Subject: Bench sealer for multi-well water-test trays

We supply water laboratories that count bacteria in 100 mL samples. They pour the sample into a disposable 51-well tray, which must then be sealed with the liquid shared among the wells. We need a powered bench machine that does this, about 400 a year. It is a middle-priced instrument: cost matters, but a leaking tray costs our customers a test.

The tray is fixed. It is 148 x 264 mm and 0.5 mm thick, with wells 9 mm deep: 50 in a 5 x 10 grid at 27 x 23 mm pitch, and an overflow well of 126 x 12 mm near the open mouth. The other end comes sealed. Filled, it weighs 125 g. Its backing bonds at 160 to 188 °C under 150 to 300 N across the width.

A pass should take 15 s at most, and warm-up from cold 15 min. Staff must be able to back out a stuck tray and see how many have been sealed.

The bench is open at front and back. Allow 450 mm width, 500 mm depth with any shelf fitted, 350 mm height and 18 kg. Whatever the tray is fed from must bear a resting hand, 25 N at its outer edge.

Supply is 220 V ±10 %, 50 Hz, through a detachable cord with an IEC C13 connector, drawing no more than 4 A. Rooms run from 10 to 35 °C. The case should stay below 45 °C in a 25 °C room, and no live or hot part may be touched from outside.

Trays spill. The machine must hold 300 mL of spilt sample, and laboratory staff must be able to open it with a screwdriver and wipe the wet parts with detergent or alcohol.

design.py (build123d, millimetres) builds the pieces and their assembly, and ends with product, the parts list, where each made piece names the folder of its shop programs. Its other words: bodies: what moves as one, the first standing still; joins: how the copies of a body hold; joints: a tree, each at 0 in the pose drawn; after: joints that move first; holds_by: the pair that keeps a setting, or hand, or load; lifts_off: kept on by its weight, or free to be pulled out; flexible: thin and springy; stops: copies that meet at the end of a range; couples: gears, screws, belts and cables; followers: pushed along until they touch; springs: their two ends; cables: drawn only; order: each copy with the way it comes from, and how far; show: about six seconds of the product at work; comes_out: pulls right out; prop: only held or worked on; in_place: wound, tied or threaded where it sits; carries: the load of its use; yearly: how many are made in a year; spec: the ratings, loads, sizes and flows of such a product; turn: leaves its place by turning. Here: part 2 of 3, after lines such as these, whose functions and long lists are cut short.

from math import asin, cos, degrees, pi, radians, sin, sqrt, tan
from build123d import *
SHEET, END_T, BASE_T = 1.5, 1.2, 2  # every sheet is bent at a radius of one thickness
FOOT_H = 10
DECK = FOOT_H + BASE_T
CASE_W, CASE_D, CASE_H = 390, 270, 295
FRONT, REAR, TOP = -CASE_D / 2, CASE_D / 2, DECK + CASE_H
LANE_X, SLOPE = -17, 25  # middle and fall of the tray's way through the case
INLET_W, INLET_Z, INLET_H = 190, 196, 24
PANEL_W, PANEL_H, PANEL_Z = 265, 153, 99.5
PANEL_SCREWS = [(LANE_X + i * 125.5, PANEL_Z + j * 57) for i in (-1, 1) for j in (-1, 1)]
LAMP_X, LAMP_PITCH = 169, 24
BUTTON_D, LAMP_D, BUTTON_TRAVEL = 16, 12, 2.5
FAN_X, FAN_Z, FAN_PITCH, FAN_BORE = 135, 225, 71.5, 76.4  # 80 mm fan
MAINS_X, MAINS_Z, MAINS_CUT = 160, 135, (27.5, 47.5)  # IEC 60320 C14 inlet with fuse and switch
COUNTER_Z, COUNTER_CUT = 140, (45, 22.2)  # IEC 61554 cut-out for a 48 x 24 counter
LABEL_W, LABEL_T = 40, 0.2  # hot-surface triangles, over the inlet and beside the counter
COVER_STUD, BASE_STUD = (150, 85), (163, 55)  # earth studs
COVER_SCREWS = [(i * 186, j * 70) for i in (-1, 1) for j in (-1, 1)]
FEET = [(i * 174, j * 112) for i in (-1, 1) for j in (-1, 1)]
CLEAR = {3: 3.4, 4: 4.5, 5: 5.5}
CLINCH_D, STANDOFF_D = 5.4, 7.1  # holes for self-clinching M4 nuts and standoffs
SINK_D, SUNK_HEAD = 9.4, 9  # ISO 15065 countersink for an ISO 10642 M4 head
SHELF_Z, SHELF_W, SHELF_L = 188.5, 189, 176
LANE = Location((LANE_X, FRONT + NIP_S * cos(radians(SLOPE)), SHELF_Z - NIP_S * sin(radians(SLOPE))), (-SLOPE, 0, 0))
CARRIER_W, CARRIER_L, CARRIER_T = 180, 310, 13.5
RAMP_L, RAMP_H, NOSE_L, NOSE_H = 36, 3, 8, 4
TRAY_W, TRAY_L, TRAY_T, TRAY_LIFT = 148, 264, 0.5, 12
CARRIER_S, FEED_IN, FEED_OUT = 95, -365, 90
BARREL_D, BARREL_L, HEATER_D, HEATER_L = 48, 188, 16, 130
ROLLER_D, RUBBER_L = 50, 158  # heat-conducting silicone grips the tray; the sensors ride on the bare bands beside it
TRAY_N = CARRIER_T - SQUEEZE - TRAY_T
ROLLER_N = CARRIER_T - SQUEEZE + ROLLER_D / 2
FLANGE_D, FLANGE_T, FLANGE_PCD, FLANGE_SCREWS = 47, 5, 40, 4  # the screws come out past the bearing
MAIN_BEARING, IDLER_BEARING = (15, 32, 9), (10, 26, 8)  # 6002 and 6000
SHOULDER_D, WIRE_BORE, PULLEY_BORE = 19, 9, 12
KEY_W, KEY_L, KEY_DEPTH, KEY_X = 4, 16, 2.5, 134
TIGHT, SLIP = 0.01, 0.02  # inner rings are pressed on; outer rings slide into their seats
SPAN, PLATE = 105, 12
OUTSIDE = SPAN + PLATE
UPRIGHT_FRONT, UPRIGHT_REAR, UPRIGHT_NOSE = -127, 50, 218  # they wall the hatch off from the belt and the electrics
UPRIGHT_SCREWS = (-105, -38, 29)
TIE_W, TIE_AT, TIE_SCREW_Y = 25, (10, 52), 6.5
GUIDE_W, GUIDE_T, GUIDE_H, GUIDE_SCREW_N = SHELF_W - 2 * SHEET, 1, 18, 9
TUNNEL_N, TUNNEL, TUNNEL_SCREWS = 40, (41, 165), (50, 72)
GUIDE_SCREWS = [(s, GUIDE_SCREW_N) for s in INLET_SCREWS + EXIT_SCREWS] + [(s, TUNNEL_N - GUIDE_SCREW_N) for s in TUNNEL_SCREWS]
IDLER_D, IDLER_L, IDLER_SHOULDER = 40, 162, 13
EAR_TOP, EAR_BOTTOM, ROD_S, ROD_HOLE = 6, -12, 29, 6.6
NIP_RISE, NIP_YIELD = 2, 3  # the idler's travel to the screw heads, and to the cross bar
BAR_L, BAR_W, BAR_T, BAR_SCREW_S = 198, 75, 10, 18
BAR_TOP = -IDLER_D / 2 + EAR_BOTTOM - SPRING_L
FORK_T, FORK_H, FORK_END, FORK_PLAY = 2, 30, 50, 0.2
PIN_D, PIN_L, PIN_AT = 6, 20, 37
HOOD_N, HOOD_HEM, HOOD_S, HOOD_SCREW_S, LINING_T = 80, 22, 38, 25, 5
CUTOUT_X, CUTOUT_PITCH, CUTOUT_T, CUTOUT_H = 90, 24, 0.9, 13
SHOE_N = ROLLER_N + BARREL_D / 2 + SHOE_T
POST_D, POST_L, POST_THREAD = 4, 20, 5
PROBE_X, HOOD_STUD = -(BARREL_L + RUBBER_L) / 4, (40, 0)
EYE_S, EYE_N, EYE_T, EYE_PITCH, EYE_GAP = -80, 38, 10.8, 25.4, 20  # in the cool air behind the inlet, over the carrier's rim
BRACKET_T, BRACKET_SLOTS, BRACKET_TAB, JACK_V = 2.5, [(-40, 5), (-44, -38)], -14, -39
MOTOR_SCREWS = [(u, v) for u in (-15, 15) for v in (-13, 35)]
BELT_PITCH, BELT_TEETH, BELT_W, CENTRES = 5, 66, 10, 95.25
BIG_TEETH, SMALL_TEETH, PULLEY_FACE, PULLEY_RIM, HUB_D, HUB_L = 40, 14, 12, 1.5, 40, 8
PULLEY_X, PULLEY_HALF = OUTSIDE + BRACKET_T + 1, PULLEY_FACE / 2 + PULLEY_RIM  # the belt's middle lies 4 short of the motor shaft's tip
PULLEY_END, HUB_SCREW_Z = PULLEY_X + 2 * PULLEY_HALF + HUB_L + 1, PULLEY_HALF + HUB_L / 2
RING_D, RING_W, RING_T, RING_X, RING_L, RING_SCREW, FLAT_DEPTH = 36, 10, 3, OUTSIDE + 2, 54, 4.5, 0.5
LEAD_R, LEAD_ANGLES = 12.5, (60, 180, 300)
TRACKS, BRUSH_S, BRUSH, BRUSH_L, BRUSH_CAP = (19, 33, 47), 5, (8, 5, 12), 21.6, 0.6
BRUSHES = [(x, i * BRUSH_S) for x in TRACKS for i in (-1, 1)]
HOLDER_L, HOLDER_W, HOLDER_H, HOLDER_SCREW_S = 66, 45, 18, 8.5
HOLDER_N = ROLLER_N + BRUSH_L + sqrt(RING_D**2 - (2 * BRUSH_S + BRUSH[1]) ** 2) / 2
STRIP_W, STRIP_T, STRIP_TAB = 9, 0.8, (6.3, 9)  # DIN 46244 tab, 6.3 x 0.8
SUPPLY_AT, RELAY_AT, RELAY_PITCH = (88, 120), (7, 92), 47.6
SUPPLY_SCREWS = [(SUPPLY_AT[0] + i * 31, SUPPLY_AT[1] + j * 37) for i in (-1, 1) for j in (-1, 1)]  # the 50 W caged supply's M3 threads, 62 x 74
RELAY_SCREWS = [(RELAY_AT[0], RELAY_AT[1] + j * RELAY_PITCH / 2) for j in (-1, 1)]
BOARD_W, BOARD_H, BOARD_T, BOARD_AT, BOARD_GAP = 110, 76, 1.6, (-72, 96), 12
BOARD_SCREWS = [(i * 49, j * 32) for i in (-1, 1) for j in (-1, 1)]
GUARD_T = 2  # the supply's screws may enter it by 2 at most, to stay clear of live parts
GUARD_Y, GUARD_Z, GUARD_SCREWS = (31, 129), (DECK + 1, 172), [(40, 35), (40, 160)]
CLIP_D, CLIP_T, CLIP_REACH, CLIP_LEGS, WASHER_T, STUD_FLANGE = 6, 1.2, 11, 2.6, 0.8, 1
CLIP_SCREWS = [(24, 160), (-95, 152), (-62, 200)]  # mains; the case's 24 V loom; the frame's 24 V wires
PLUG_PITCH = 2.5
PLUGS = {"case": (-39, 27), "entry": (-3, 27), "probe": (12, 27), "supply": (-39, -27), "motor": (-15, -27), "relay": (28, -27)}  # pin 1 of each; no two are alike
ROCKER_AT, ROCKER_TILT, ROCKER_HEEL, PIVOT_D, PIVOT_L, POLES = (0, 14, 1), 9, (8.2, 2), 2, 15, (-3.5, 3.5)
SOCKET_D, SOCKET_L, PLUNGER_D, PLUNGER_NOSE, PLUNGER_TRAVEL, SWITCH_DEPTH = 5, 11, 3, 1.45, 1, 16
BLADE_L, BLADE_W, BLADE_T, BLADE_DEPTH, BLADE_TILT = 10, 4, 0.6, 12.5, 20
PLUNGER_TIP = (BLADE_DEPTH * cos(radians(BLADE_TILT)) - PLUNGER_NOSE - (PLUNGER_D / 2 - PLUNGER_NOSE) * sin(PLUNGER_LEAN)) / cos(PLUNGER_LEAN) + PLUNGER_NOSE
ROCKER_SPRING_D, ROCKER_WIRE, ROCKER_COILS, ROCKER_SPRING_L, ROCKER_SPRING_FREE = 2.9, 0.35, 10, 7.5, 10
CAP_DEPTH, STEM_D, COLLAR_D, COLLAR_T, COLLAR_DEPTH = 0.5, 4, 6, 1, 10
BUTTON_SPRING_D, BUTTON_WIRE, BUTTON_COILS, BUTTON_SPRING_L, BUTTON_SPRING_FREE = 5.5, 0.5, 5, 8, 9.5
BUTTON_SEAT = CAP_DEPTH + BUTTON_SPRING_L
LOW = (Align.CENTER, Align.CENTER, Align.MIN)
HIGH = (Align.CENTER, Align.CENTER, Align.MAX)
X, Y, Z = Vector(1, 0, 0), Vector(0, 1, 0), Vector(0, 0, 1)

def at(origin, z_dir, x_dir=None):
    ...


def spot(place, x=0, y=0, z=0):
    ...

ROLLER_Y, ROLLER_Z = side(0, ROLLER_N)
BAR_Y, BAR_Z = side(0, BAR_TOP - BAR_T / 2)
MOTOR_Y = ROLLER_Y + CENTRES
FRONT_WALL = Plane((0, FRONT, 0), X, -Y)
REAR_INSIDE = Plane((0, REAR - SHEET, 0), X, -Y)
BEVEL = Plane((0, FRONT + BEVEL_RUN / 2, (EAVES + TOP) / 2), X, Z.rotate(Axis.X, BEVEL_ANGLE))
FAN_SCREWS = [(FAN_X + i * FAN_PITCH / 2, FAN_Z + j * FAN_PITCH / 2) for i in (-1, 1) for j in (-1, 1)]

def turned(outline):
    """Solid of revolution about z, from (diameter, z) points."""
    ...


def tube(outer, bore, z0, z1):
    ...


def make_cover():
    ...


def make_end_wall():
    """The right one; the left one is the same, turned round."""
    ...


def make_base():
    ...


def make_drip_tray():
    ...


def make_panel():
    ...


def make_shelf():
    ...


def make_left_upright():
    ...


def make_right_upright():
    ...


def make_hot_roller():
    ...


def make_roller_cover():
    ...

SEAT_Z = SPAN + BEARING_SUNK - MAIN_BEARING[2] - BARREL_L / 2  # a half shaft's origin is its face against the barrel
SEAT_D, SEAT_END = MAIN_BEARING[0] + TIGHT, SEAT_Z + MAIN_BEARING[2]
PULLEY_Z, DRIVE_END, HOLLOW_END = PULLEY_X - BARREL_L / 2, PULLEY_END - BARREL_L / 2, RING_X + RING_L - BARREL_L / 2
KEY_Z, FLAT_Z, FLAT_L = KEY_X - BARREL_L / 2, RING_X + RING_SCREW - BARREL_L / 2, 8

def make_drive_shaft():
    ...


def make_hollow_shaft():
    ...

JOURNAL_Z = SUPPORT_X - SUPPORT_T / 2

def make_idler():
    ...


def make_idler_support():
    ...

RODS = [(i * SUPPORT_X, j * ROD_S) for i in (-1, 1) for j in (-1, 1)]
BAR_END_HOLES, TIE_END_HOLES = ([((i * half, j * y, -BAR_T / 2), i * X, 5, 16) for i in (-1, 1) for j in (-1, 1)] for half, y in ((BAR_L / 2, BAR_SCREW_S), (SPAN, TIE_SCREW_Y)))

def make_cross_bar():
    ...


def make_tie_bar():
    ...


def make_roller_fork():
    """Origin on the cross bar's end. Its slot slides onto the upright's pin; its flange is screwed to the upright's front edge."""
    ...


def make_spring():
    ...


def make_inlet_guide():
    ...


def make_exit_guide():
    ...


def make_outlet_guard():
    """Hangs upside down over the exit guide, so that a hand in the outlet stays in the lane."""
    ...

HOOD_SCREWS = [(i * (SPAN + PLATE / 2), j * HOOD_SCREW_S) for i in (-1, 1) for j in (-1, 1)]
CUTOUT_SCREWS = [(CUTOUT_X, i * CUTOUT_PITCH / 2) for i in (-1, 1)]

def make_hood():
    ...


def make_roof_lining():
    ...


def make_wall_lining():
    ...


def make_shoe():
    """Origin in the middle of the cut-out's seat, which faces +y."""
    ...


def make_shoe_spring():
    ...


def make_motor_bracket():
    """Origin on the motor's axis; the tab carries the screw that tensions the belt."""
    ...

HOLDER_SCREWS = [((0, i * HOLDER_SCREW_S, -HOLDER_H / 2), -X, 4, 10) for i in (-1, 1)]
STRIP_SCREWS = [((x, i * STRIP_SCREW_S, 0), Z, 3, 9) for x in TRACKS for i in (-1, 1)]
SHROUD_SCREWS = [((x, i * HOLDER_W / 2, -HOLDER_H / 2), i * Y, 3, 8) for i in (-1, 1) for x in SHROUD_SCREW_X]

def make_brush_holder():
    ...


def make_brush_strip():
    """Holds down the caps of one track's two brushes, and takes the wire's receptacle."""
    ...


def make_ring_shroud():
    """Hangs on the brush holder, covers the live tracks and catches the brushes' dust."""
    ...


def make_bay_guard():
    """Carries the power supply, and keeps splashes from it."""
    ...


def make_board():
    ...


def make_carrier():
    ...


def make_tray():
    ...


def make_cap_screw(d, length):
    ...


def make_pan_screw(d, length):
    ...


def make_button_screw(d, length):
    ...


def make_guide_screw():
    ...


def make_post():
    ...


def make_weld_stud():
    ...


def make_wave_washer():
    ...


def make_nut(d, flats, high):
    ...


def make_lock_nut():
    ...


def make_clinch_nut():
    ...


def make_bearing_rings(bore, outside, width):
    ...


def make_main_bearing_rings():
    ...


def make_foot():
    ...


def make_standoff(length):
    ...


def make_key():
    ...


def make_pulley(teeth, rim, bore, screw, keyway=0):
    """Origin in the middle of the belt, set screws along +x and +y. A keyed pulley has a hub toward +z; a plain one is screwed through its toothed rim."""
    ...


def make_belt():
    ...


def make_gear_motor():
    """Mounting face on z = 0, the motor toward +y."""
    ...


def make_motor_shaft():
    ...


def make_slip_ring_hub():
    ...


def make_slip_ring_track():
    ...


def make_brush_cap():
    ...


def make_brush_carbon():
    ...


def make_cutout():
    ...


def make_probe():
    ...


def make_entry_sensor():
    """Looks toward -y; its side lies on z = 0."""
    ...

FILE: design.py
def make_supply():
    """Terminals toward +y: L, N, earth, minus, plus."""
    with BuildPart() as supply:
        Box(82, 99, 3, align=LOW)
        with Locations((0, -8.5)):
            Box(82, 82, 30, align=LOW)
        with Locations((14, 40)):
            Box(49, 15, 17, align=LOW)
            with GridLocations(9.5, 0, 6, 1):
                Box(1.5, 15, 25, align=LOW)
        with Locations((0, -8.5, 30)), GridLocations(8, 0, 9, 1):
            Box(3, 64, 2, mode=Mode.SUBTRACT)
        with Locations([(x - SUPPLY_AT[0], y - SUPPLY_AT[1]) for x, y in SUPPLY_SCREWS]):
            Hole(1.5, 3)
    return supply.part


def make_relay():
    """Mains terminals toward +y."""
    with BuildPart() as relay:
        Box(45, 60, 23, align=LOW)
        with Locations((0, 0, 3)), GridLocations(0, RELAY_PITCH + 4, 1, 2):
            Box(10, 14, 20, align=LOW, mode=Mode.SUBTRACT)
        with Locations((0, 0, 15)), GridLocations(25.4, 53, 2, 2):
            Box(11, 17, 8, align=LOW, mode=Mode.SUBTRACT)
        with GridLocations(25.4, 48.6, 2, 2):
            Cylinder(3.5, 18, align=LOW)
        with GridLocations(0, RELAY_PITCH, 1, 2):
            Hole(CLEAR[4] / 2)
    return relay.part


def make_fan_frame():
    with BuildPart() as frame:
        with BuildSketch(Plane.XY, Plane.XY.offset(21)):
            RectangleRounded(80, 80, 3.5)
        extrude(amount=4)
        Cylinder(39.8, 25, align=LOW)
        Hole(FAN_BORE / 2)
        Cylinder(17.5, 3, align=LOW)
        with PolarLocations(0, 2, 0, 180):
            Box(78, 4, 3, align=LOW)
        with GridLocations(FAN_PITCH, FAN_PITCH, 2, 2):
            Hole(2.15)
    return frame.part


def make_fan_rotor():
    with BuildPart() as rotor:
        add(tube(35, 0, 3.2, 24.5))
        with Locations((0, 0, 14)), PolarLocations(25, 7):
            Box(20, 22, 1.2, rotation=(50, 0, 0))
    return rotor.part


def make_fan_guard():
    with BuildPart() as guard:
        with BuildSketch():
            for r in range(39, 10, -7):
                Circle(r)
                Circle(r - 1.6, mode=Mode.SUBTRACT)
            with PolarLocations(0, 2, 45, 180):
                Rectangle(FAN_PITCH * sqrt(2), 1.6)
            with GridLocations(FAN_PITCH, FAN_PITCH, 2, 2):
                Circle(4)
                Circle(CLEAR[4] / 2, mode=Mode.SUBTRACT)
        extrude(amount=1.5)
    return guard.part


def snap_in(face, cut, depth):
    """A bezel, a body and two snaps that spring out behind the wall."""
    with BuildPart() as unit:
        with BuildSketch():
            RectangleRounded(*face, 2)
        extrude(amount=3)
        with BuildSketch():
            RectangleRounded(cut[0] - 0.4, cut[1] - 0.4, 2.3)
        extrude(amount=-depth)
        with BuildSketch(Plane.XZ):
            Polygon((cut[0] / 2 + 0.6, -SHEET - 0.1), (-cut[0] / 2 - 0.6, -SHEET - 0.1), (0.5 - cut[0] / 2, -9), (cut[0] / 2 - 0.5, -9), align=None)
        extrude(amount=4, both=True)
    return unit.part


MAINS_TABS = {"L": (-7, -15.5), "N": (7, -15.5), "E": (0, -11.5),
              **{f"{pole} {way}": (x, ROCKER_AT[1] + y) for pole, y in zip("LN", POLES) for way, x in (("in", 4), ("out", -4))}}  # a pair under each blade


def make_mains_inlet():
    ledge = ROCKER_HEEL[0] * sin(radians(ROCKER_TILT)) + ROCKER_HEEL[1] * cos(radians(ROCKER_TILT))
    with BuildPart() as inlet:
        add(snap_in((31, 51.5), MAINS_CUT, 24))
        with BuildSketch(Plane.XY.offset(3)):
            with Locations((0, -13.5)):
                Polygon((-12.3, -8.3), (12.3, -8.3), (12.3, 3.3), (7.3, 8.3), (-7.3, 8.3), (-12.3, 3.3), align=None)
        extrude(amount=-16.5, mode=Mode.SUBTRACT)
        for pin, length in (("L", 12), ("N", 12), ("E", 15)):  # earth makes first and breaks last
            with Locations((*MAINS_TABS[pin], -13.5)):
                Box(2, 4, length, align=LOW)
        with Locations([(*tab, -24) for tab in MAINS_TABS.values()]):
            Box(0.8, 4.8, 8, align=HIGH)
        with Locations(ROCKER_AT):
            Box(19.2, 13, 2 * ledge, mode=Mode.SUBTRACT)  # the rocker's heels stop on its floor
            Box(BLADE_L + 2, 13, SWITCH_DEPTH, align=HIGH, mode=Mode.SUBTRACT)
            Cylinder(PIVOT_D / 2 + 0.03, PIVOT_L + 0.4, rotation=(90, 0, 0), mode=Mode.SUBTRACT)
        with Locations((0, 0.3, 3)):  # drawer for the 5 x 20 fuse, T 4 A
            Box(24, 8, 3, mode=Mode.SUBTRACT)
            Box(23, 7, 1.5, align=HIGH)
    return inlet.part


def make_rocker():
    half, heel = ROCKER_HEEL
    with BuildPart() as rocker:
        with BuildSketch(Plane.XZ):
            Polygon((-8.8, 4.2), (0, 2.8), (8.8, 4.2), (half, -heel), (-half, -heel), align=None)
        extrude(amount=6.3, both=True)
        Cylinder(PIVOT_D / 2, PIVOT_L, rotation=(90, 0, 0))
        with Locations([(0, y) for y in POLES]):  # a socket for each pole's spring and plunger
            Cylinder(SOCKET_D / 2, SOCKET_L, align=HIGH)
            Cylinder(PLUNGER_D / 2 + 0.03, SOCKET_L, align=HIGH, mode=Mode.SUBTRACT)
    return rocker.part


def make_rocker_plunger():
    """Origin on its spring's end."""
    with BuildPart() as plunger:
        Cylinder(PLUNGER_D / 2, PLUNGER_TIP - ROCKER_SPRING_L, align=HIGH)
        fillet(plunger.edges().sort_by(Axis.Z)[0], PLUNGER_NOSE)
    return plunger.part


def make_rocker_spring():
    return tube(ROCKER_SPRING_D, ROCKER_SPRING_D - 2 * ROCKER_WIRE, 0, ROCKER_SPRING_L)


def make_contact_blade():
    """Origin over its fulcrum, where the plunger passes dead centre."""
    half, fall = BLADE_L / 2, BLADE_L / 2 * tan(radians(BLADE_TILT))
    with BuildPart() as blade:
        with BuildSketch(Plane.XZ):
            Polygon((0, 0), (-half, -fall), (-half, -fall - BLADE_T), (0, -BLADE_T), (half, -fall - BLADE_T), (half, -fall), align=None)
            with Locations((0, -BLADE_T)):
                Rectangle(0.8, SWITCH_DEPTH - BLADE_DEPTH - BLADE_T, align=(Align.CENTER, Align.MAX))
        extrude(amount=BLADE_W / 2, both=True)
    return blade.part


def make_counter():
    with BuildPart() as counter:
        add(snap_in((48, 24), COUNTER_CUT, 40))
        with Locations((0, 0, 3)):
            Box(36, 11, 1, mode=Mode.SUBTRACT)
    return counter.part


def make_warning_label():
    """Origin in the middle of its lower edge."""
    with BuildPart() as label:
        with BuildSketch() as outline:
            Polygon((-LABEL_W / 2, 0), (LABEL_W / 2, 0), (0, LABEL_W * sqrt(3) / 2), align=None)
            fillet(outline.vertices(), 2)
        extrude(amount=LABEL_T)
    return label.part


def make_button_body():
    floor = -CAP_DEPTH - BUTTON_TRAVEL
    with BuildPart() as body:
        add(turned([(0, -26), (14, -26), (14, -15), (BUTTON_D, -15), (BUTTON_D, 0), (18, 0), (18, 1.2), (16.4, 2), (12.2, 2), (12.2, floor), (0, floor)]))
        CounterBoreHole(STEM_D / 2 + 0.05, BUTTON_SPRING_D / 2 + 0.25, BUTTON_SEAT, COLLAR_DEPTH)
        with Locations((0, 0, -COLLAR_DEPTH)):
            Cylinder(COLLAR_D / 2 + 0.5, COLLAR_T + BUTTON_TRAVEL + 0.5, align=HIGH, mode=Mode.SUBTRACT)
        with Locations((-4, 0, -26), (4, 0, -26)):
            Box(0.5, 2.8, 7, align=HIGH)
    return body.part


def make_button():
    """The spring holds the stem's collar up against the body."""
    end = -COLLAR_DEPTH - COLLAR_T
    return turned([(0, end), (COLLAR_D, end), (COLLAR_D, -COLLAR_DEPTH), (STEM_D, -COLLAR_DEPTH), (STEM_D, -CAP_DEPTH), (12, -CAP_DEPTH), (12, 2.3), (0, 2.3)])


def make_button_spring():
    return tube(BUTTON_SPRING_D, BUTTON_SPRING_D - 2 * BUTTON_WIRE, 0, BUTTON_SPRING_L)


def make_lamp_body():
    return turned([(0, -24), (LAMP_D, -24), (LAMP_D, 0), (14, 0), (14, 1.3), (12.6, 2), (9, 2), (6, 0.5), (6, -1), (7, -1), (7, -2), (0, -2)])


def make_lamp_lens():
    with BuildPart() as lens:
        add(turned([(0, -2), (7, -2), (7, -1), (6, -1), (6, 3), (0, 3)]))
        fillet(lens.edges().sort_by(Axis.Z)[-1], 2.5)
    return lens.part


def make_clip():
    """The wires run along y; the screw is at +x."""
    loop, bend, end = (CLIP_D + CLIP_T) / 2, 1 + CLIP_T / 2, CLIP_REACH + 5
    middle, upper = loop + CLIP_T / 2, CLIP_LEGS - CLIP_T / 2
    fall = asin((middle - upper - bend) / (loop + bend))
    knee = (loop + bend) * cos(fall)
    with BuildPart() as clip:
        with BuildLine(Plane.XZ) as path:
            Line((end, CLIP_T / 2), (0, CLIP_T / 2))
            CenterArc((0, middle), loop, -90, -270 - degrees(fall))
            CenterArc((knee, upper + bend), bend, 180 - degrees(fall), 90 + degrees(fall))
            Line((knee, upper), (end, upper))
        with BuildSketch(Plane((end, 0, CLIP_T / 2), Y, -X)):
            Rectangle(10, CLIP_T)
        sweep(path=path.line)
        with Locations((CLIP_REACH, 0)):
            Hole(2.2)
        fillet(clip.edges().filter_by(Axis.Z).group_by(Axis.X)[-1], 4)
    return clip.part


def make_ring_terminal():
    with BuildPart() as terminal:
        with BuildSketch():
            Circle(4)
            Rectangle(8, 2.8, align=(Align.MIN, Align.CENTER))
            Circle(2.15, mode=Mode.SUBTRACT)
        extrude(amount=0.75)
        with Locations(at((7, 0, 2.15), X)):
            Cylinder(2.15, 10, align=LOW)
    return terminal.part


# ---------------------------------------------------------------- places
LEFT, RIGHT = (LANE * at((i * BARREL_L / 2, 0, ROLLER_N), i * X, Y.rotate(Axis.X, SLOPE)) for i in (-1, 1))  # the barrel's ends
BELT = at((LANE_X - PULLEY_X - PULLEY_HALF, ROLLER_Y, ROLLER_Z), -X, Y)
MOTOR = at((LANE_X - OUTSIDE, MOTOR_Y, ROLLER_Z), -X, -Y)
BRACKET = at((LANE_X - OUTSIDE - BRACKET_T, MOTOR_Y, ROLLER_Z), X, Y)
SLIP_RING = RIGHT * Pos(0, 0, RING_X - BARREL_L / 2)
HOLDER = LANE * Pos(OUTSIDE, 0, HOLDER_N)
BRUSH_PLACES = [HOLDER * Pos(x, s) * Rot(0, 0, 180 * (s < 0)) for x, s in BRUSHES]
ROOF = LANE * Pos(0, 0, HOOD_N + SHEET)
CUTOUT = LANE * Pos(CUTOUT_X, 0, SHOE_N) * Rot(0, 0, 90)
EYE = LANE * at((SPAN - EYE_GAP, EYE_S, EYE_N), -X, -Y)
TIE = Pos(LANE_X, TIE_AT[0], TIE_AT[1] + BAR_T / 2)
GUIDE_POSTS = [LANE * at((i * GUIDE_W / 2, *p), i * X) for i in (-1, 1) for p in GUIDE_SCREWS]
BOARD = at((LANE_X + OUTSIDE + BOARD_GAP, *BOARD_AT), X, Y)
GUARD = at((LANE_X + OUTSIDE, 0, 0), X, Y)
CLIP_STUDS = [at((CASE_W / 2 - END_T, 86, 110), -X, Y), at((CASE_W / 2 - END_T, -50, 150), -X, Y), at((130, -25, TOP - SHEET), -Z, Y), at((60, REAR - SHEET, 200), -Y, X)]
CLIPS = [GUARD * Pos(y - CLIP_REACH, z) for y, z in CLIP_SCREWS] + [stud * Pos(-CLIP_REACH, 0, STUD_FLANGE + WASHER_T) for stud in CLIP_STUDS]
CLIP_TOPS = [clip * Pos(CLIP_REACH, 0, CLIP_LEGS) for clip in CLIPS]
SUPPLY, RELAY = GUARD * Pos(*SUPPLY_AT, GUARD_T) * Rot(0, 0, 180), GUARD * Pos(*RELAY_AT)
FAN = REAR_INSIDE.location * Pos(FAN_X, FAN_Z)
MAINS, COUNTER = at((MAINS_X, REAR, MAINS_Z), Y, -X), at((LANE_X, REAR, COUNTER_Z), Y, -X)
LABELS = [FRONT_WALL.location * Pos(LANE_X, INLET_Z + 20), COUNTER * Pos(50, -17)]
ROCKER = MAINS * Pos(ROCKER_AT) * Rot(0, -ROCKER_TILT, 0)
PLUNGERS = [ROCKER * Pos(0, y, -ROCKER_SPRING_L) for y in POLES]
BUTTON = BEVEL.location * Pos(LANE_X, 0)
LAMPS = [BEVEL.location * Pos(LAMP_X, i * LAMP_PITCH / 2) for i in (1, -1)]
STUDS = [REAR_INSIDE.location * Pos(*COVER_STUD), Pos(*BASE_STUD, DECK) * Rot(0, 0, 90), ROOF * Pos(HOOD_STUD)]
IDLER_ENDS = [LANE * at((i * JOURNAL_Z, 0, -IDLER_D / 2), -i * X, -i * Y) for i in (-1, 1)]
FLIP = Rot(180, 0, 0)

if __name__ == "__main__":
    main_rings, idler_rings = make_main_bearing_rings(), make_bearing_rings(*IDLER_BEARING)
    clinch4, nut4 = make_clinch_nut(), make_nut(4, 7, 3.2)
    cap4x10, cap4x20, cap5x12, pan3x8, pan4x8 = make_cap_screw(4, 10), make_cap_screw(4, 20), make_cap_screw(5, 12), make_pan_screw(3, 8), make_pan_screw(4, 8)
    assembly = Compound(children=[
        Location() * make_cover(),  # Cover-1
        *[Rot(0, 0, a) * make_end_wall() for a in (0, 180)],  # End wall
        Location() * make_base(),  # Base-1
        Pos(LANE_X, 0, DECK) * make_drip_tray(),  # Drip tray-1
        FRONT_WALL.location * Pos(LANE_X, PANEL_Z) * make_panel(),  # Cleaning panel-1
        Pos(LANE_X, FRONT, SHELF_Z) * make_shelf(),  # Feed shelf-1
        *[FRONT_WALL.location * Pos(*p, SHEET) * pan4x8 for p in PANEL_SCREWS],  # Panel screw
        *[FRONT_WALL.location * Pos(*p, -SHEET) * FLIP * clinch4 for p in PANEL_SCREWS],  # Panel nut
        *[Pos(*p, FOOT_H) * FLIP * pan4x8 for p in COVER_SCREWS],  # Cover screw
        *[Pos(*p, DECK + END_T) * clinch4 for p in COVER_SCREWS],  # Cover nut
        *[Pos(*p, DECK) * clinch4 for p in FEET],  # Foot nut
        *[Pos(*p, FOOT_H) * make_foot() for p in FEET],  # Foot
        *[Pos(*p, FOOT_H) * tube(10.6, 4.3, -2.8, -1.8) for p in FEET],  # Foot washer
        *[Pos(*p, FOOT_H - 2.8) * FLIP * pan4x8 for p in FEET],  # Foot screw
        at((LANE_X - OUTSIDE, 0, 0), X, Y) * make_left_upright(),  # Left upright-1
        at((LANE_X + SPAN, 0, 0), X, Y) * make_right_upright(),  # Right upright-1
        *[Pos(LANE_X + i * (SPAN + PLATE / 2), y, FOOT_H) * FLIP * cap5x12 for i in (-1, 1) for y in UPRIGHT_SCREWS],  # Upright screw
        TIE * make_tie_bar(),  # Tie bar-1
        *[TIE * at(p, out) * Pos(0, 0, PLATE) * make_cap_screw(5, 25) for p, out, *_ in TIE_END_HOLES],  # Tie screw
        RIGHT * Pos(0, 0, -BARREL_L / 2) * make_hot_roller(),  # Hot roller-1
        RIGHT * Pos(0, 0, -BARREL_L / 2) * make_roller_cover(),  # Roller cover-1
        RIGHT * Pos(0, 0, -BARREL_L / 2) * tube(HEATER_D - SLIP, 0, -HEATER_L / 2, HEATER_L / 2),  # Cartridge heater-1
        LEFT * make_drive_shaft(),  # Drive shaft-1
        RIGHT * make_hollow_shaft(),  # Hollow shaft-1
        *[end * p * Pos(0, 0, FLANGE_T) * make_cap_screw(4, 16) for end in (LEFT, RIGHT) for p in PolarLocations(FLANGE_PCD / 2, FLANGE_SCREWS)],  # Flange screw
        *[end * Pos(0, 0, SEAT_Z) * main_rings[0] for end in (LEFT, RIGHT)],  # Main bearing inner ring
        *[end * Pos(0, 0, SEAT_Z) * main_rings[1] for end in (LEFT, RIGHT)],  # Main bearing outer ring
        RIGHT * Pos(0, 0, SEAT_END) * make_wave_washer(),  # Wave washer-1
        LANE * at((0, 0, -IDLER_D / 2), X) * make_idler(),  # Idler roller-1
        *[end * make_idler_support() for end in IDLER_ENDS],  # Idler support
        *[end * FLIP * idler_rings[0] for end in IDLER_ENDS],  # Idler bearing inner ring
        *[end * FLIP * idler_rings[1] for end in IDLER_ENDS],  # Idler bearing outer ring
        LANE * Pos(0, 0, BAR_TOP) * make_cross_bar(),  # Cross bar-1
        *[LANE * Pos(*p, BAR_TOP) * make_spring() for p in RODS],  # Nip spring
        *[LANE * Pos(*p, EAR_TOP + NIP_RISE - IDLER_D / 2) * make_cap_screw(6, 65) for p in RODS],  # Gap screw
        *[LANE * Pos(*p, BAR_TOP - BAR_T) * FLIP * make_nut(6, 10, 5.2) for p in RODS],  # Lock nut
        *[at((LANE_X + i * BAR_L / 2, BAR_Y, BAR_Z), i * X, Y) * make_roller_fork() for i in (-1, 1)],  # Roller fork
        *[LANE * Pos(0, 0, BAR_TOP) * at(p, out) * Pos(0, 0, FORK_T) * make_button_screw(5, 16) for p, out, *_ in BAR_END_HOLES],  # Bar screw
        *[at((LANE_X + i * OUTSIDE, BAR_Y + PIN_AT, BAR_Z), -i * X) * tube(PIN_D, 0, 0, PIN_L) for i in (-1, 1)],  # Locating pin
        *[at((LANE_X + i * (SPAN + PLATE / 2), UPRIGHT_FRONT - FORK_T, BAR_Z), -Y) * make_pan_screw(4, 12) for i in (-1, 1)],  # Hold-down screw
        LANE * make_inlet_guide(),  # Inlet guide-1
        LANE * make_exit_guide(),  # Exit guide-1
        LANE * Pos(0, 0, TUNNEL_N) * Rot(0, 180, 0) * make_outlet_guard(),  # Outlet guard-1
        *[post * tube(STANDOFF_D, 4, 0, SPAN - GUIDE_W / 2) for post in GUIDE_POSTS],  # Guide standoff
        *[post * Pos(0, 0, OUTSIDE - (GUIDE_W + SINK_D - SUNK_HEAD) / 2) * make_guide_screw() for post in GUIDE_POSTS],  # Guide screw
        GUARD * make_bay_guard(),  # Bay guard-1
        *[GUARD * Pos(*p, GUARD_T) * cap4x10 for p in GUARD_SCREWS],  # Guard screw
        *[stud * make_weld_stud() for stud in CLIP_STUDS],  # Clip stud
        *[clip * make_clip() for clip in CLIPS],  # Cable clip
        *[seat * tube(9, 4.3, 0, WASHER_T) for seat in CLIP_TOPS + [stud * Pos(0, 0, STUD_FLANGE) for stud in CLIP_STUDS]],  # Clip washer
        *[top * Pos(0, 0, WASHER_T) * make_pan_screw(4, 10) for top in CLIP_TOPS[:len(CLIP_SCREWS)]],  # Clip screw
        *[top * Pos(0, 0, WASHER_T) * make_lock_nut() for top in CLIP_TOPS[len(CLIP_SCREWS):]],  # Clip nut
        LANE * make_hood(),  # Hood-1
        LANE * Pos(0, 0, HOOD_N) * make_roof_lining(),  # Roof lining-1
        *[LANE * at((0, i * HOOD_S, (HOOD_N - LINING_T + HOOD_HEM) / 2), -i * Y, X) * make_wall_lining() for i in (-1, 1)],  # Wall lining
        *[ROOF * Pos(*p) * cap4x10 for p in HOOD_SCREWS],  # Hood screw
        CUTOUT * make_cutout(),  # Thermal cut-out-1
        CUTOUT * Rot(90, 0, 0) * make_shoe(),  # Cut-out shoe-1
        *[LANE * Pos(*p, SHOE_N + CUTOUT_T) * make_shoe_spring() for p in CUTOUT_SCREWS],  # Shoe spring
        *[LANE * Pos(*p, SHOE_N + CUTOUT_T) * make_post() for p in CUTOUT_SCREWS],  # Cut-out post
        ROOF * Pos(PROBE_X, 0) * make_probe(),  # Roller thermistor-1
        ROOF * Pos(PROBE_X, 0, -SHEET) * FLIP * make_nut(8, 12, 3),  # Thermistor nut-1
        EYE * make_entry_sensor(),  # Entry sensor-1
        *[EYE * Pos(i * EYE_PITCH / 2, 0, -EYE_GAP) * make_standoff(EYE_GAP) for i in (-1, 1)],  # Sensor standoff
        *[EYE * Pos(i * EYE_PITCH / 2, 0, EYE_T) * make_pan_screw(3, 16) for i in (-1, 1)],  # Sensor screw
        BRACKET * make_motor_bracket(),  # Motor bracket-1
        *[BRACKET * Pos(*p) * FLIP * tube(10, 5.3, 0, 1) for p in BRACKET_SLOTS],  # Bracket washer
        *[BRACKET * Pos(*p, -1) * FLIP * cap5x12 for p in BRACKET_SLOTS],  # Bracket screw
        BRACKET * at((UPRIGHT_REAR - MOTOR_Y + 20, JACK_V, BRACKET_T + PLATE / 2), X) * make_cap_screw(3, 20),  # Tension screw-1
        BRACKET * at((BRACKET_TAB + BRACKET_T, JACK_V, BRACKET_T + PLATE / 2), X) * make_nut(3, 5.5, 2.4),  # Tension nut-1
        MOTOR * make_gear_motor(),  # Gear motor-1
        MOTOR * Rot(0, 0, 180) * make_motor_shaft(),  # Motor shaft-1
        *[MOTOR * Pos(*p, BRACKET_T) * make_button_screw(4, 8) for p in MOTOR_SCREWS],  # Motor screw
        BELT * Pos(CENTRES, 0) * make_pulley(SMALL_TEETH, 26, 8, 4),  # Motor pulley-1
        *[BELT * at((CENTRES, 0, 0), way) * Pos(0, 0, r + 4) * tube(4, 0, -4, 0) for way, r in ((X, 3), (Y, 4))],  # Motor set screw
        BELT * make_pulley(BIG_TEETH, 70, PULLEY_BORE, 5, 1.8),  # Roller pulley-1
        *[BELT * at((0, 0, HUB_SCREW_Z), way) * Pos(0, 0, r + 12) * tube(5, 0, -12, 0) for way, r in ((X, PULLEY_BORE / 2 - KEY_DEPTH + KEY_W), (Y, PULLEY_BORE / 2))],  # Roller set screw
        LEFT * at((PULLEY_BORE / 2 - KEY_DEPTH, 0, KEY_Z), X, Z) * make_key(),  # Key-1
        BELT * make_belt(),  # Timing belt-1
        SLIP_RING * make_slip_ring_hub(),  # Slip ring hub-1
        *[SLIP_RING * Pos(0, 0, OUTSIDE + x - RING_X) * make_slip_ring_track() for x in TRACKS],  # Slip ring track
        SLIP_RING * at((MAIN_BEARING[0] / 2 - FLAT_DEPTH + 6, 0, RING_SCREW), X) * tube(4, 0, -6, 0),  # Slip ring set screw-1
        HOLDER * make_brush_holder(),  # Brush holder-1
        *[HOLDER * at(p, out) * Pos(0, 0, PLATE) * cap4x20 for p, out, *_ in HOLDER_SCREWS],  # Holder screw
        *[brush * make_brush_cap() for brush in BRUSH_PLACES],  # Brush cap
        *[brush * tube(4.4, 3.4, BRUSH[2] - BRUSH_L, -BRUSH_CAP) for brush in BRUSH_PLACES],  # Brush spring
        *[brush * make_brush_carbon() for brush in BRUSH_PLACES],  # Brush carbon
        *[HOLDER * Pos(x, 0) * make_brush_strip() for x in TRACKS],  # Brush terminal
        *[HOLDER * at(p, out) * Pos(0, 0, STRIP_T) * pan3x8 for p, out, *_ in STRIP_SCREWS],  # Terminal screw
        HOLDER * make_ring_shroud(),  # Ring shroud-1
        *[HOLDER * at(p, out) * Pos(0, 0, SHEET) * pan3x8 for p, out, *_ in SHROUD_SCREWS],  # Shroud screw
        BOARD * make_board(),  # Control board-1
        *[BOARD * Pos(*p, -BOARD_GAP) * make_standoff(BOARD_GAP) for p in BOARD_SCREWS],  # Board standoff
        *[BOARD * Pos(*p, BOARD_T) * make_pan_screw(3, 6) for p in BOARD_SCREWS],  # Board screw
        SUPPLY * make_supply(),  # Power supply-1
        *[GUARD * Pos(*p) * FLIP * make_pan_screw(3, 4) for p in SUPPLY_SCREWS],  # Supply screw
        RELAY * make_relay(),  # Solid state relay-1
        *[GUARD * Pos(*p, 3) * make_pan_screw(4, 10) for p in RELAY_SCREWS],  # Relay screw
        FAN * make_fan_frame(),  # Fan frame-1
        FAN * make_fan_rotor(),  # Fan rotor-1
        FAN * Pos(0, 0, -SHEET) * FLIP * make_fan_guard(),  # Fan guard-1
        *[REAR_INSIDE.location * Pos(*p, -SHEET - 1.5) * FLIP * make_pan_screw(4, 35) for p in FAN_SCREWS],  # Fan screw
        *[REAR_INSIDE.location * Pos(p) * tube(7, 4.3, 4, 21) for p in FAN_SCREWS],  # Fan spacer
        *[REAR_INSIDE.location * Pos(*p, 25) * make_lock_nut() for p in FAN_SCREWS],  # Fan nut
        MAINS * make_mains_inlet(),  # Mains inlet-1
        ROCKER * make_rocker(),  # Mains rocker-1
        *[plunger * make_rocker_plunger() for plunger in PLUNGERS],  # Rocker plunger
        *[plunger * make_rocker_spring() for plunger in PLUNGERS],  # Rocker spring
        *[MAINS * Pos(ROCKER_AT) * Pos(0, y, -BLADE_DEPTH) * make_contact_blade() for y in POLES],  # Contact blade
        COUNTER * make_counter(),  # Counter-1
        *[label * make_warning_label() for label in LABELS],  # Warning label
        BUTTON * make_button_body(),  # Button body-1
        BUTTON * make_button(),  # Reverse button-1
        BUTTON * Pos(0, 0, -BUTTON_SEAT) * make_button_spring(),  # Button spring-1
        BUTTON * Pos(0, 0, -SHEET) * FLIP * make_nut(BUTTON_D, 18, 3),  # Button nut-1
        *[lamp * make_lamp_body() for lamp in LAMPS],  # Lamp bezel
        *[lamp * make_lamp_lens() for lamp in LAMPS],  # Lamp lens
        *[lamp * Pos(0, 0, -SHEET) * FLIP * make_nut(LAMP_D, 15, 2.5) for lamp in LAMPS],  # Lamp nut
        *[stud * Pos(0, 0, -t) * tube(4, 0, 0, 12) for stud, t in zip(STUDS, (SHEET, BASE_T, SHEET))],  # Earth stud
        *[stud * make_ring_terminal() for stud in STUDS],  # Earth terminal
        *[stud * Pos(0, 0, 0.75) * tube(8, 4.3, 0, 0.5) for stud in STUDS],  # Toothed washer
        *[stud * Pos(0, 0, 1.25) * nut4 for stud in STUDS],  # Earth nut
        LANE * Pos(0, CARRIER_S) * make_carrier(),  # Rubber carrier-1
        LANE * Pos(0, CARRIER_S, TRAY_N) * make_tray(),  # Well tray-1
    ])


# ---------------------------------------------------------------- product
def each(name, last, first=1):
    return [f"{name}-{k}" for k in range(first, last + 1)]


def made(folder, material, finish):
    return {"folder": folder, "material": material, "finish": finish}


def unit(name, material, finish, grams, *threads):
    """A bought unit's piece; a thread is (male, d, pitch, from, to)."""
    return {"bought": name, "material": material, "finish": finish, "grams": grams,
            "threads": [dict(zip(("male", "d", "pitch", "from", "to"), t)) for t in threads]}


def put(copies, way, travel):
    return {"put": [copies] if isinstance(copies, str) else copies, "from": tuple(way), "travel": travel}


def act(name, joint, grip, place, by, *curve, hold="Cover-1"):
    """What a user does; the curve is (joint value, newtons)."""
    return {"act": name, "joint": joint, "from": curve[0][0], "to": curve[-1][0], "grip": grip, "at": place, "hold": hold, "by": by, "curve": curve, "source": "worked"}


def wires(colours, starts, way, ends, d=1.4):
    """Wires that run side by side along one way."""
    end = lambda p: ["shoe" if p in (CUTOUT_IN, CUTOUT_OUT) else "frame", p]
    return [{"d": d, "finish": f"{colour} silicone", "through": [end(a), *[["frame", Vector(p) + Vector(0.5, 0.7, 0.5) * d * (k - (len(ends) - 1) / 2)] for p in way], end(b)]}
            for k, (colour, a, b) in enumerate(zip(colours.split(), starts, ends))]


def heater_lead(colour, angle, brush):
    """From the heater through the hollow shaft, and back through the hub to its track."""
    track = OUTSIDE + brush - BARREL_L / 2
    way = [(2.4, z) for z in ((HEATER_L - BARREL_L) / 2, 20, HOLLOW_END - 10, HOLLOW_END + 2)] + [(7.5, HOLLOW_END + 8)]
    way += [(LEAD_R, HOLLOW_END + 2), (LEAD_R, track + 4), (LEAD_R, track + 1), ((RING_D - RING_T) / 2, track)]
    return {"d": 2, "finish": f"{colour} silicone", "through": [["roller", spot(RIGHT * Rot(0, 0, angle), r, 0, z)] for r, z in way]}


def from_board(name, colours, way, ends, first=0):
    pins = [spot(BOARD, PLUGS[name][0] + (first + k) * PLUG_PITCH, PLUGS[name][1], BOARD_T) for k in range(len(ends))]
    return wires(colours, pins, [(BOARD.position.X + 22, *pins[0][1:]), *way], ends)


ALONG, UP = Y.rotate(Axis.X, -SLOPE), Z.rotate(Axis.X, -SLOPE)
FACE, STUD_WAYS = BEVEL.z_dir, [stud.z_axis.direction for stud in CLIP_STUDS]
TAB = {name: spot(MAINS, *p, -32) for name, p in MAINS_TABS.items()}
SUPPLY_L, SUPPLY_N, SUPPLY_E, SUPPLY_MINUS, SUPPLY_PLUS = (spot(SUPPLY, 33 - 9.5 * k, 41, 17) for k in range(5))
RELAY_1, RELAY_2, RELAY_PLUS, RELAY_MINUS = (spot(RELAY, i * 12.7, j * 24.3, 18) for j in (1, -1) for i in (1, -1))
BRUSH_E, BRUSH_N, BRUSH_LIVE = (spot(HOLDER, x, HOLDER_W / 2 + STRIP_TAB[1], STRIP_T / 2) for x in TRACKS)
BEHIND_E, BEHIND_N, BEHIND_LIVE = (spot(HOLDER, x, HOLDER_W / 2 + 26) for x in TRACKS)
CUTOUT_IN, CUTOUT_OUT = (spot(CUTOUT, 0, i * 6, 22) for i in (1, -1))
COVER_EARTH, BASE_EARTH, HOOD_EARTH = (spot(stud, 17, 0, 2.15) for stud in STUDS)

MAINS_CLIP, LOOM_CLIP, FRAME_CLIP, CASE_MAINS_CLIP, CASE_LOOM_CLIP, ROOF_CLIP, COUNTER_CLIP = (
    [spot(clip, 0, y, CLIP_D / 2 + CLIP_T) for y in (-14, -5, 5, 14)] for clip in CLIPS)
# Two service loops, each 350 long between its clips: the wired case lifts off and lies on its right end beside the chassis
MAINS_LOOP = [*CASE_MAINS_CLIP, (186, 66, 55), (176, 15, 40), (166, -25, 70), (162, 5, 108), (160, 48, 135), (146, 48, 176), (112, 22, 182), *MAINS_CLIP[::-1], (126, 16, 132)]
LOOM_LOOP = [(118, -105, 134), *LOOM_CLIP, (120, -106, 184), (142, -108, 160), (150, -112, 70), (165, -90, 36), (180, -40, 45), (186, -50, 90),
             *CASE_LOOM_CLIP[::-1], (185, -52, 270), (168, -38, 296), *ROOF_CLIP[::-1]]
OVER_FRAME = [*FRAME_CLIP, (105, -72, 237)]
TO_HOOD = [*MAINS_CLIP, (110, 32, 184), (108, 48, 205)]
cables = [  # 0.75 mm2 for mains, earths green and yellow; the receptacles (fully insulated, except at the cut-out), the plugs, the relay's and supply's own terminal covers and the mains cord are left out
    *wires("brown blue", [TAB["L"], TAB["N"]], [(MAINS_X, 88, MAINS_Z - 3)], [TAB["L in"], TAB["N in"]], 2),
    *wires("green", [TAB["E"]], [(MAINS_X, 92, 116), (174, 108, 95), (175, 127, 86)], [COVER_EARTH], 2),
    *wires("brown", [TAB["L out"]], [(170, 84, 152), *MAINS_LOOP], [RELAY_1], 2),
    *wires("blue", [TAB["N out"]], [(162, 80, 152), *MAINS_LOOP, (138, 40, 100), (134, 62, 76)], [SUPPLY_N], 2),
    *wires("green", [COVER_EARTH], [(178, 126, 88), (184, 98, 132), *MAINS_LOOP, (144, 44, 100), (160, 88, 35)], [BASE_EARTH], 2),
    *wires("brown", [RELAY_1], [(130, 26, 110), (132, 52, 78)], [SUPPLY_L], 2),
    *wires("blue", [SUPPLY_N], [(137, 64, 78), (141, 38, 102), (126, 13, 133), *MAINS_CLIP, (114, 32, 181), BEHIND_N], [BRUSH_N], 2),
    *wires("brown", [RELAY_2], [(126, 2, 128), *TO_HOOD, (84, 30, 240), spot(CUTOUT, 0, 6, 42)], [CUTOUT_IN], 2),  # both hot tabs take bare nickel-plated steel receptacles in glass-fibre sleeves
    *wires("brown", [CUTOUT_OUT], [spot(CUTOUT, 0, -6, 40), (115, 30, 238), (147, 50, 205), BEHIND_LIVE], [BRUSH_LIVE], 2),
    *wires("green", [BASE_EARTH], [(160, 82, 24), (136, 76, 70)], [SUPPLY_E], 2),
    *wires("green", [BASE_EARTH], [(165, 84, 24), (147, 42, 100), (126, 10, 134), *TO_HOOD, (75, 42, 222), spot(STUDS[2], 28, 8, 10)], [HOOD_EARTH], 2),
    *wires("green", [HOOD_EARTH], [spot(STUDS[2], 26, 4, 8), (70, 36, 222), (112, 48, 208), BEHIND_E], [BRUSH_E], 2),
    *map(heater_lead, ("green", "blue", "brown"), LEAD_ANGLES, TRACKS),
    *from_board("supply", "red black", [(136, -40, 48), (134, 60, 50), (138, 88, 70)], [SUPPLY_PLUS, SUPPLY_MINUS]),
    *from_board("relay", "red black", [(136, 6, 61)], [RELAY_PLUS, RELAY_MINUS]),
    *from_board("motor", "red black", [(134, -80, 125), (112, -74, 165), *OVER_FRAME, (90, -66, 246), (-60, 10, 268), (-110, 66, 290)], [spot(MOTOR, i * 10.4, 100, -16.5) for i in (-1, 1)]),
    *from_board("probe", "white white", [(114, -70, 165), *OVER_FRAME, (88, -62, 246), (-70, -10, 252), spot(ROOF, PROBE_X, 0, 26)], [spot(ROOF, PROBE_X + i, 0, 12) for i in (-1, 1)]),
    *from_board("entry", "blue brown black", [(113, -72, 165), *OVER_FRAME, (94, -84, 240), (68, -116, 236), spot(EYE, 34, -6, EYE_T / 2)], [spot(EYE, 26.5, k - 8, EYE_T / 2) for k in (-2, 0, 2)]),
    *[wire for first, lamp in zip((0, 2), LAMPS)
      for wire in from_board("case", "red black", [*LOOM_LOOP, (110, -55, 280), spot(lamp, -10, 0, -45)], [spot(lamp, i * 2.4, 0, -24) for i in (-1, 1)], first)],
    *from_board("case", "white black", [*LOOM_LOOP, (60, -58, 288), spot(BUTTON, 15, 0, -44)], [spot(BUTTON, i * 4, 0, -33) for i in (-1, 1)], 4),
    *from_board("case", "red black", [*LOOM_LOOP, (106, -15, 296), (130, 115, 286)], [spot(FAN, i, 40, 2) for i in (-1, 1)], 6),
    *from_board("case", "red black", [*LOOM_LOOP, (100, -15, 296), (54, 112, 280), *COUNTER_CLIP[::-1], (30, 90, 168), (-5, 80, 145)], [spot(COUNTER, i * 5, 0, -40) for i in (-1, 1)], 8),
]

CHANNELS = ("Inlet guide", "Exit guide", "Outlet guard")
WHITE, ALUMINIUM = "#f2f1f2 paint", "aluminium 6061-T6"
GEAR_MOTOR = "reversible worm gear motor 24 V 15 W, 30 rpm, 1.8 N m, 8 mm D shaft"
HOT_BEARING = "high-temperature ball bearing 6002 ZZ C4, 15 x 32 x 9, stabilised, PFPE grease, rated 250 C"
SLIP_RING_UNIT = "through-bore slip ring, 3 tracks, bore 15, 250 V 10 A"
CARBON_BRUSH = "copper-graphite slip-ring brush 5 x 8 x 12 with cap and 1.4 N spring, 8 A at 0.25 V"  # a pair bonds the roller with 0.02 ohm
FAN_UNIT = "axial fan 80 x 80 x 25, 24 V, 64 m3/h"
INLET_UNIT = ("IEC appliance inlet with switch and fuse, C14, 10 A, snap-in, 1.5 mm, fitted with a 5 x 20 fuse T 4 A, operating force 5 N, "
              f"with rocker springs {ROCKER_WIRE} x {ROCKER_SPRING_D}, free length {ROCKER_SPRING_FREE}, {ROCKER_COILS} active coils, 0.92 N/mm")
BUTTON_UNIT = ("stainless push button 16 mm, momentary, 3 A, two tabs, operating force 4 N, "
               f"with return spring {BUTTON_WIRE} x {BUTTON_SPRING_D}, free length {BUTTON_SPRING_FREE}, {BUTTON_COILS} active coils, 1 N/mm")
LAMP_UNIT = "panel indicator lamp 12 mm, LED, 24 V DC, clear lens"  # orange above, green below
PROBE_UNIT = "spring-loaded surface thermistor NTC 100k, M8x1, 250 C"
FOOT_UNIT = "rubber foot 20 x 10, screw hole M4, 9 kg"
STANDARD = {  # the flange, motor, post and set screws go in with thread-locking compound for 230 C
    "ISO7045 M4x8": ["Panel screw", "Cover screw", "Foot screw"], "ISO7045 M4x10": ["Clip screw", "Relay screw"], "ISO7045 M4x35": ["Fan screw"],
    "ISO7045 M3x4": ["Supply screw"], "ISO7045 M3x6": ["Board screw"], "ISO7045 M3x8": ["Terminal screw", "Shroud screw"], "ISO7045 M3x16": ["Sensor screw"],
    "ISO4762 M3x20": ["Tension screw"], "ISO7380 M4x8": ["Motor screw"], "ISO4762 M4x10": ["Hood screw", "Guard screw"], "ISO4762 M4x20": ["Holder screw"],
    "ISO10642 M4x20": ["Guide screw"], "ISO4762 M5x12": ["Upright screw", "Bracket screw"], "ISO4762 M5x25": ["Tie screw"],
    "ISO4026 M4x4": ["Motor set screw"], "ISO4026 M4x6": ["Slip ring set screw"], "ISO4026 M5x12": ["Roller set screw"],
    "ISO7089 M4": ["Clip washer"], "ISO7089 M5": ["Bracket washer"], "ISO4032 M3": ["Tension nut"], "ISO4032 M4": ["Earth nut"], "ISO10511 M4": ["Fan nut", "Clip nut"],
    "CLINCH M4": ["Panel nut", "Cover nut", "Foot nut"], "STUD M4x12": ["Earth stud"], "STANDOFF M4x12": ["Guide standoff"],  # hardened, for stainless sheet
    "BEARING 6000": ["Idler bearing inner ring", "Idler bearing outer ring"]}  # with rubber seals
STAINLESS = {"ISO4762 M4x16": ["Flange screw"], "ISO4762 M6x65": ["Gap screw"], "ISO4032 M6": ["Lock nut"],  # spills reach these
             "ISO7380 M5x16": ["Bar screw"], "ISO7045 M4x12": ["Hold-down screw"], "ISO2338 6x20": ["Locating pin"]}
NIP_IN, NIP_OUT = (i * (CARRIER_L / 2 - NOSE_L) - CARRIER_S for i in (-1, 1))  # the rollers hold the carrier between these
TRAY_GRIP, NOSE_GRIP = spot(LANE, 0, CARRIER_S + TRAY_L / 2 - 2, TRAY_N + TRAY_T), spot(LANE, CARRIER_W / 4, CARRIER_S + CARRIER_L / 2 - 12, CARRIER_T)
MM_A_DEGREE = pi * ROLLER_D / 360 * SMALL_TEETH / BIG_TEETH  # feed for each degree of the motor: 26.6 mm/s at 29 rpm, 11 s a pass

product = {
    "name": "Multi-well tray sealer",
    "yearly": 400,
    "pieces": {
        "Cover": made("cover", "steel DC01", WHITE),
        "End wall": made("end_wall", "steel DC01", WHITE),
        "Base": made("base", "steel DC01", "zinc steel"),
        "Drip tray": made("drip_tray", "PP", "grey plastic"),
        "Cleaning panel": made("panel", "steel DC01", WHITE),
        "Feed shelf": made("shelf", "steel DC01", WHITE),
        "Left upright": made("left_upright", ALUMINIUM, "black anodised aluminium"),
        "Right upright": made("right_upright", ALUMINIUM, "black anodised aluminium"),
        "Tie bar": made("tie_bar", ALUMINIUM, "aluminium"),
        "Hot roller": made("hot_roller", ALUMINIUM, "dark grey anodised aluminium"),
        "Roller cover": made("roller_cover", "silicone", "#a8402c rubber"),
        "Drive shaft": made("drive_shaft", "stainless steel 303", "stainless steel"),
        "Hollow shaft": made("hollow_shaft", "stainless steel 303", "stainless steel"),
        "Idler roller": made("idler", ALUMINIUM, "aluminium"),
        "Idler support": made("idler_support", ALUMINIUM, "aluminium"),
        "Cross bar": {**made("cross_bar", ALUMINIUM, "aluminium"), "threads": [{"male": False, "d": 6, "pitch": 1, "from": (*p, 0), "to": (*p, -BAR_T)} for p in RODS]},
        "Roller fork": made("roller_fork", "stainless steel 304", "stainless steel"),
        "Nip spring": made("spring", "stainless steel 304", "stainless steel"),
        "Inlet guide": made("inlet_guide", "stainless steel 304", "stainless steel"),
        "Exit guide": made("exit_guide", "stainless steel 304", "stainless steel"),
        "Outlet guard": made("outlet_guard", "aluminium 5052-H32", "aluminium"),
        "Hood": made("hood", "aluminium 5052-H32", "black anodised aluminium"),
        "Roof lining": made("roof_lining", "silicone", "#a8402c rubber"),  # the linings are closed-cell silicone sponge with a skin that can be wiped
        "Wall lining": made("wall_lining", "silicone", "#a8402c rubber"),
        "Cut-out shoe": made("shoe", ALUMINIUM, "dark grey ptfe"),
        "Shoe spring": made("shoe_spring", "stainless steel 304", "stainless steel"),
        "Motor bracket": made("motor_bracket", "steel DC01", "zinc steel"),
        "Bay guard": made("bay_guard", "aluminium 5052-H32", "aluminium"),
        "Brush holder": made("brush_holder", "phenolic laminate", "#6b3d20 plastic"),
        "Brush terminal": made("brush_strip", "brass C260", "tin"),
        "Ring shroud": made("ring_shroud", "PC V0", "clear"),
        "Control board": made("board", "FR4", "green plastic"),
        "Rubber carrier": made("carrier", "silicone", "dark grey rubber"),
        **{name: {"bought": size} for size, names in STANDARD.items() for name in names},
        **{name: {"bought": size, "material": "stainless steel 304", "finish": "stainless steel"} for size, names in STAINLESS.items() for name in names},
        "Well tray": {**unit("51-well water-test tray with 100 mL of sample", "PVC", "white plastic", 125), "prop": True},
        "Foot": unit(FOOT_UNIT, "rubber", "black rubber", 2.8),
        "Foot washer": unit(FOOT_UNIT, "zinc steel", "zinc steel", 0.6),
        "Cartridge heater": unit("cartridge heater 16 x 130, 230 V 630 W, with earth lead", "stainless steel 304", "stainless steel", 115),
        "Main bearing inner ring": unit(HOT_BEARING, "bearing steel 100Cr6", "steel", 10),
        "Main bearing outer ring": unit(HOT_BEARING, "bearing steel 100Cr6", "steel", 20),
        "Wave washer": {**unit("wave spring washer for a 32 mm bearing, 31.6 x 26.4 x 0.4, 3 high when free, 35 N/mm", "spring steel", "bright steel", 0.7), "flexible": True},
        "Thermal cut-out": unit("ceramic bimetal thermal cut-out, 200 C, opens when hot, manual reset, 10 A", "steatite ceramic", "white ceramic", 8),
        "Cut-out post": unit("stainless shoulder screw 4 x 20, M3", "stainless steel 304", "stainless steel", 3, (True, 3, 0.5, (0, 0, 0), (0, 0, -POST_THREAD))),
        "Roller thermistor": unit(PROBE_UNIT, "stainless steel 304", "stainless steel", 10, (True, 8, 1, (0, 0, 0), (0, 0, -9))),
        "Thermistor nut": unit(PROBE_UNIT, "stainless steel 304", "stainless steel", 2, (False, 8, 1, (0, 0, 0), (0, 0, 3))),
        "Entry sensor": unit("diffuse photoelectric sensor 24 V PNP, 31 x 20 x 10.8, range set to 20 mm", "ABS", "dark grey plastic", 13),
        "Gear motor": unit(GEAR_MOTOR, "zinc alloy", "zinc alloy", 390, *[(False, 4, 0.7, (*p, 0), (*p, -6)) for p in MOTOR_SCREWS]),
        "Motor shaft": unit(GEAR_MOTOR, "steel", "steel", 19),
        "Motor pulley": unit("hubless T5 pulley for a 10 mm belt, 14 teeth, bore 8, two set screws", "aluminium 6061", "aluminium", 12,
                             *[(False, 4, 0.7, way * 4, way * 8.7) for way in (X, Y)]),
        "Roller pulley": unit("T5 pulley for a 10 mm belt, 40 teeth, bore 12, keyway and two set screws", "aluminium 6061", "aluminium", 146,
                              *[(False, 5, 0.8, way * r + Z * HUB_SCREW_Z, way * 20 + Z * HUB_SCREW_Z) for way, r in ((X, 7.8), (Y, 6))]),
        "Key": unit("parallel key DIN6885 A 4 x 4 x 16, steel C45", "steel C45", "bright steel", 1.9),
        "Timing belt": {**unit("heat-resistant timing belt T5, 10 wide, endless, 330 long, 66 teeth, rated 130 C", "rubber HNBR", "black rubber", 8), "flexible": True},  # the hot roller warms its pulley
        "Slip ring hub": unit(SLIP_RING_UNIT, "bakelite", "black plastic", 40, (False, 4, 0.7, (7.5, 0, RING_SCREW), (14, 0, RING_SCREW))),
        "Slip ring track": unit(SLIP_RING_UNIT, "brass", "brass", 26),
        "Brush cap": unit(CARBON_BRUSH, "brass", "brass", 0.4),
        "Brush spring": {**unit(CARBON_BRUSH, "spring steel", "steel", 0.2), "flexible": True},
        "Brush carbon": unit(CARBON_BRUSH, "copper graphite", "black", 1.9),
        **{name: unit(f"brass board standoff M3 x {length}, male-female", "brass", "brass", grams, (True, 3, 0.5, (0, 0, 0), (0, 0, -6)), (False, 3, 0.5, (0, 0, length), (0, 0, length - 6)))
           for name, length, grams in (("Board standoff", BOARD_GAP, 2.7), ("Sensor standoff", EYE_GAP, 4.4))},
        "Power supply": unit("caged power supply, 85 to 264 V in, 24 V 50 W out, 99 x 82 x 30", "aluminium", "aluminium", 230,
                             *[(False, 3, 0.5, (x - SUPPLY_AT[0], y - SUPPLY_AT[1], 0), (x - SUPPLY_AT[0], y - SUPPLY_AT[1], 3)) for x, y in SUPPLY_SCREWS]),
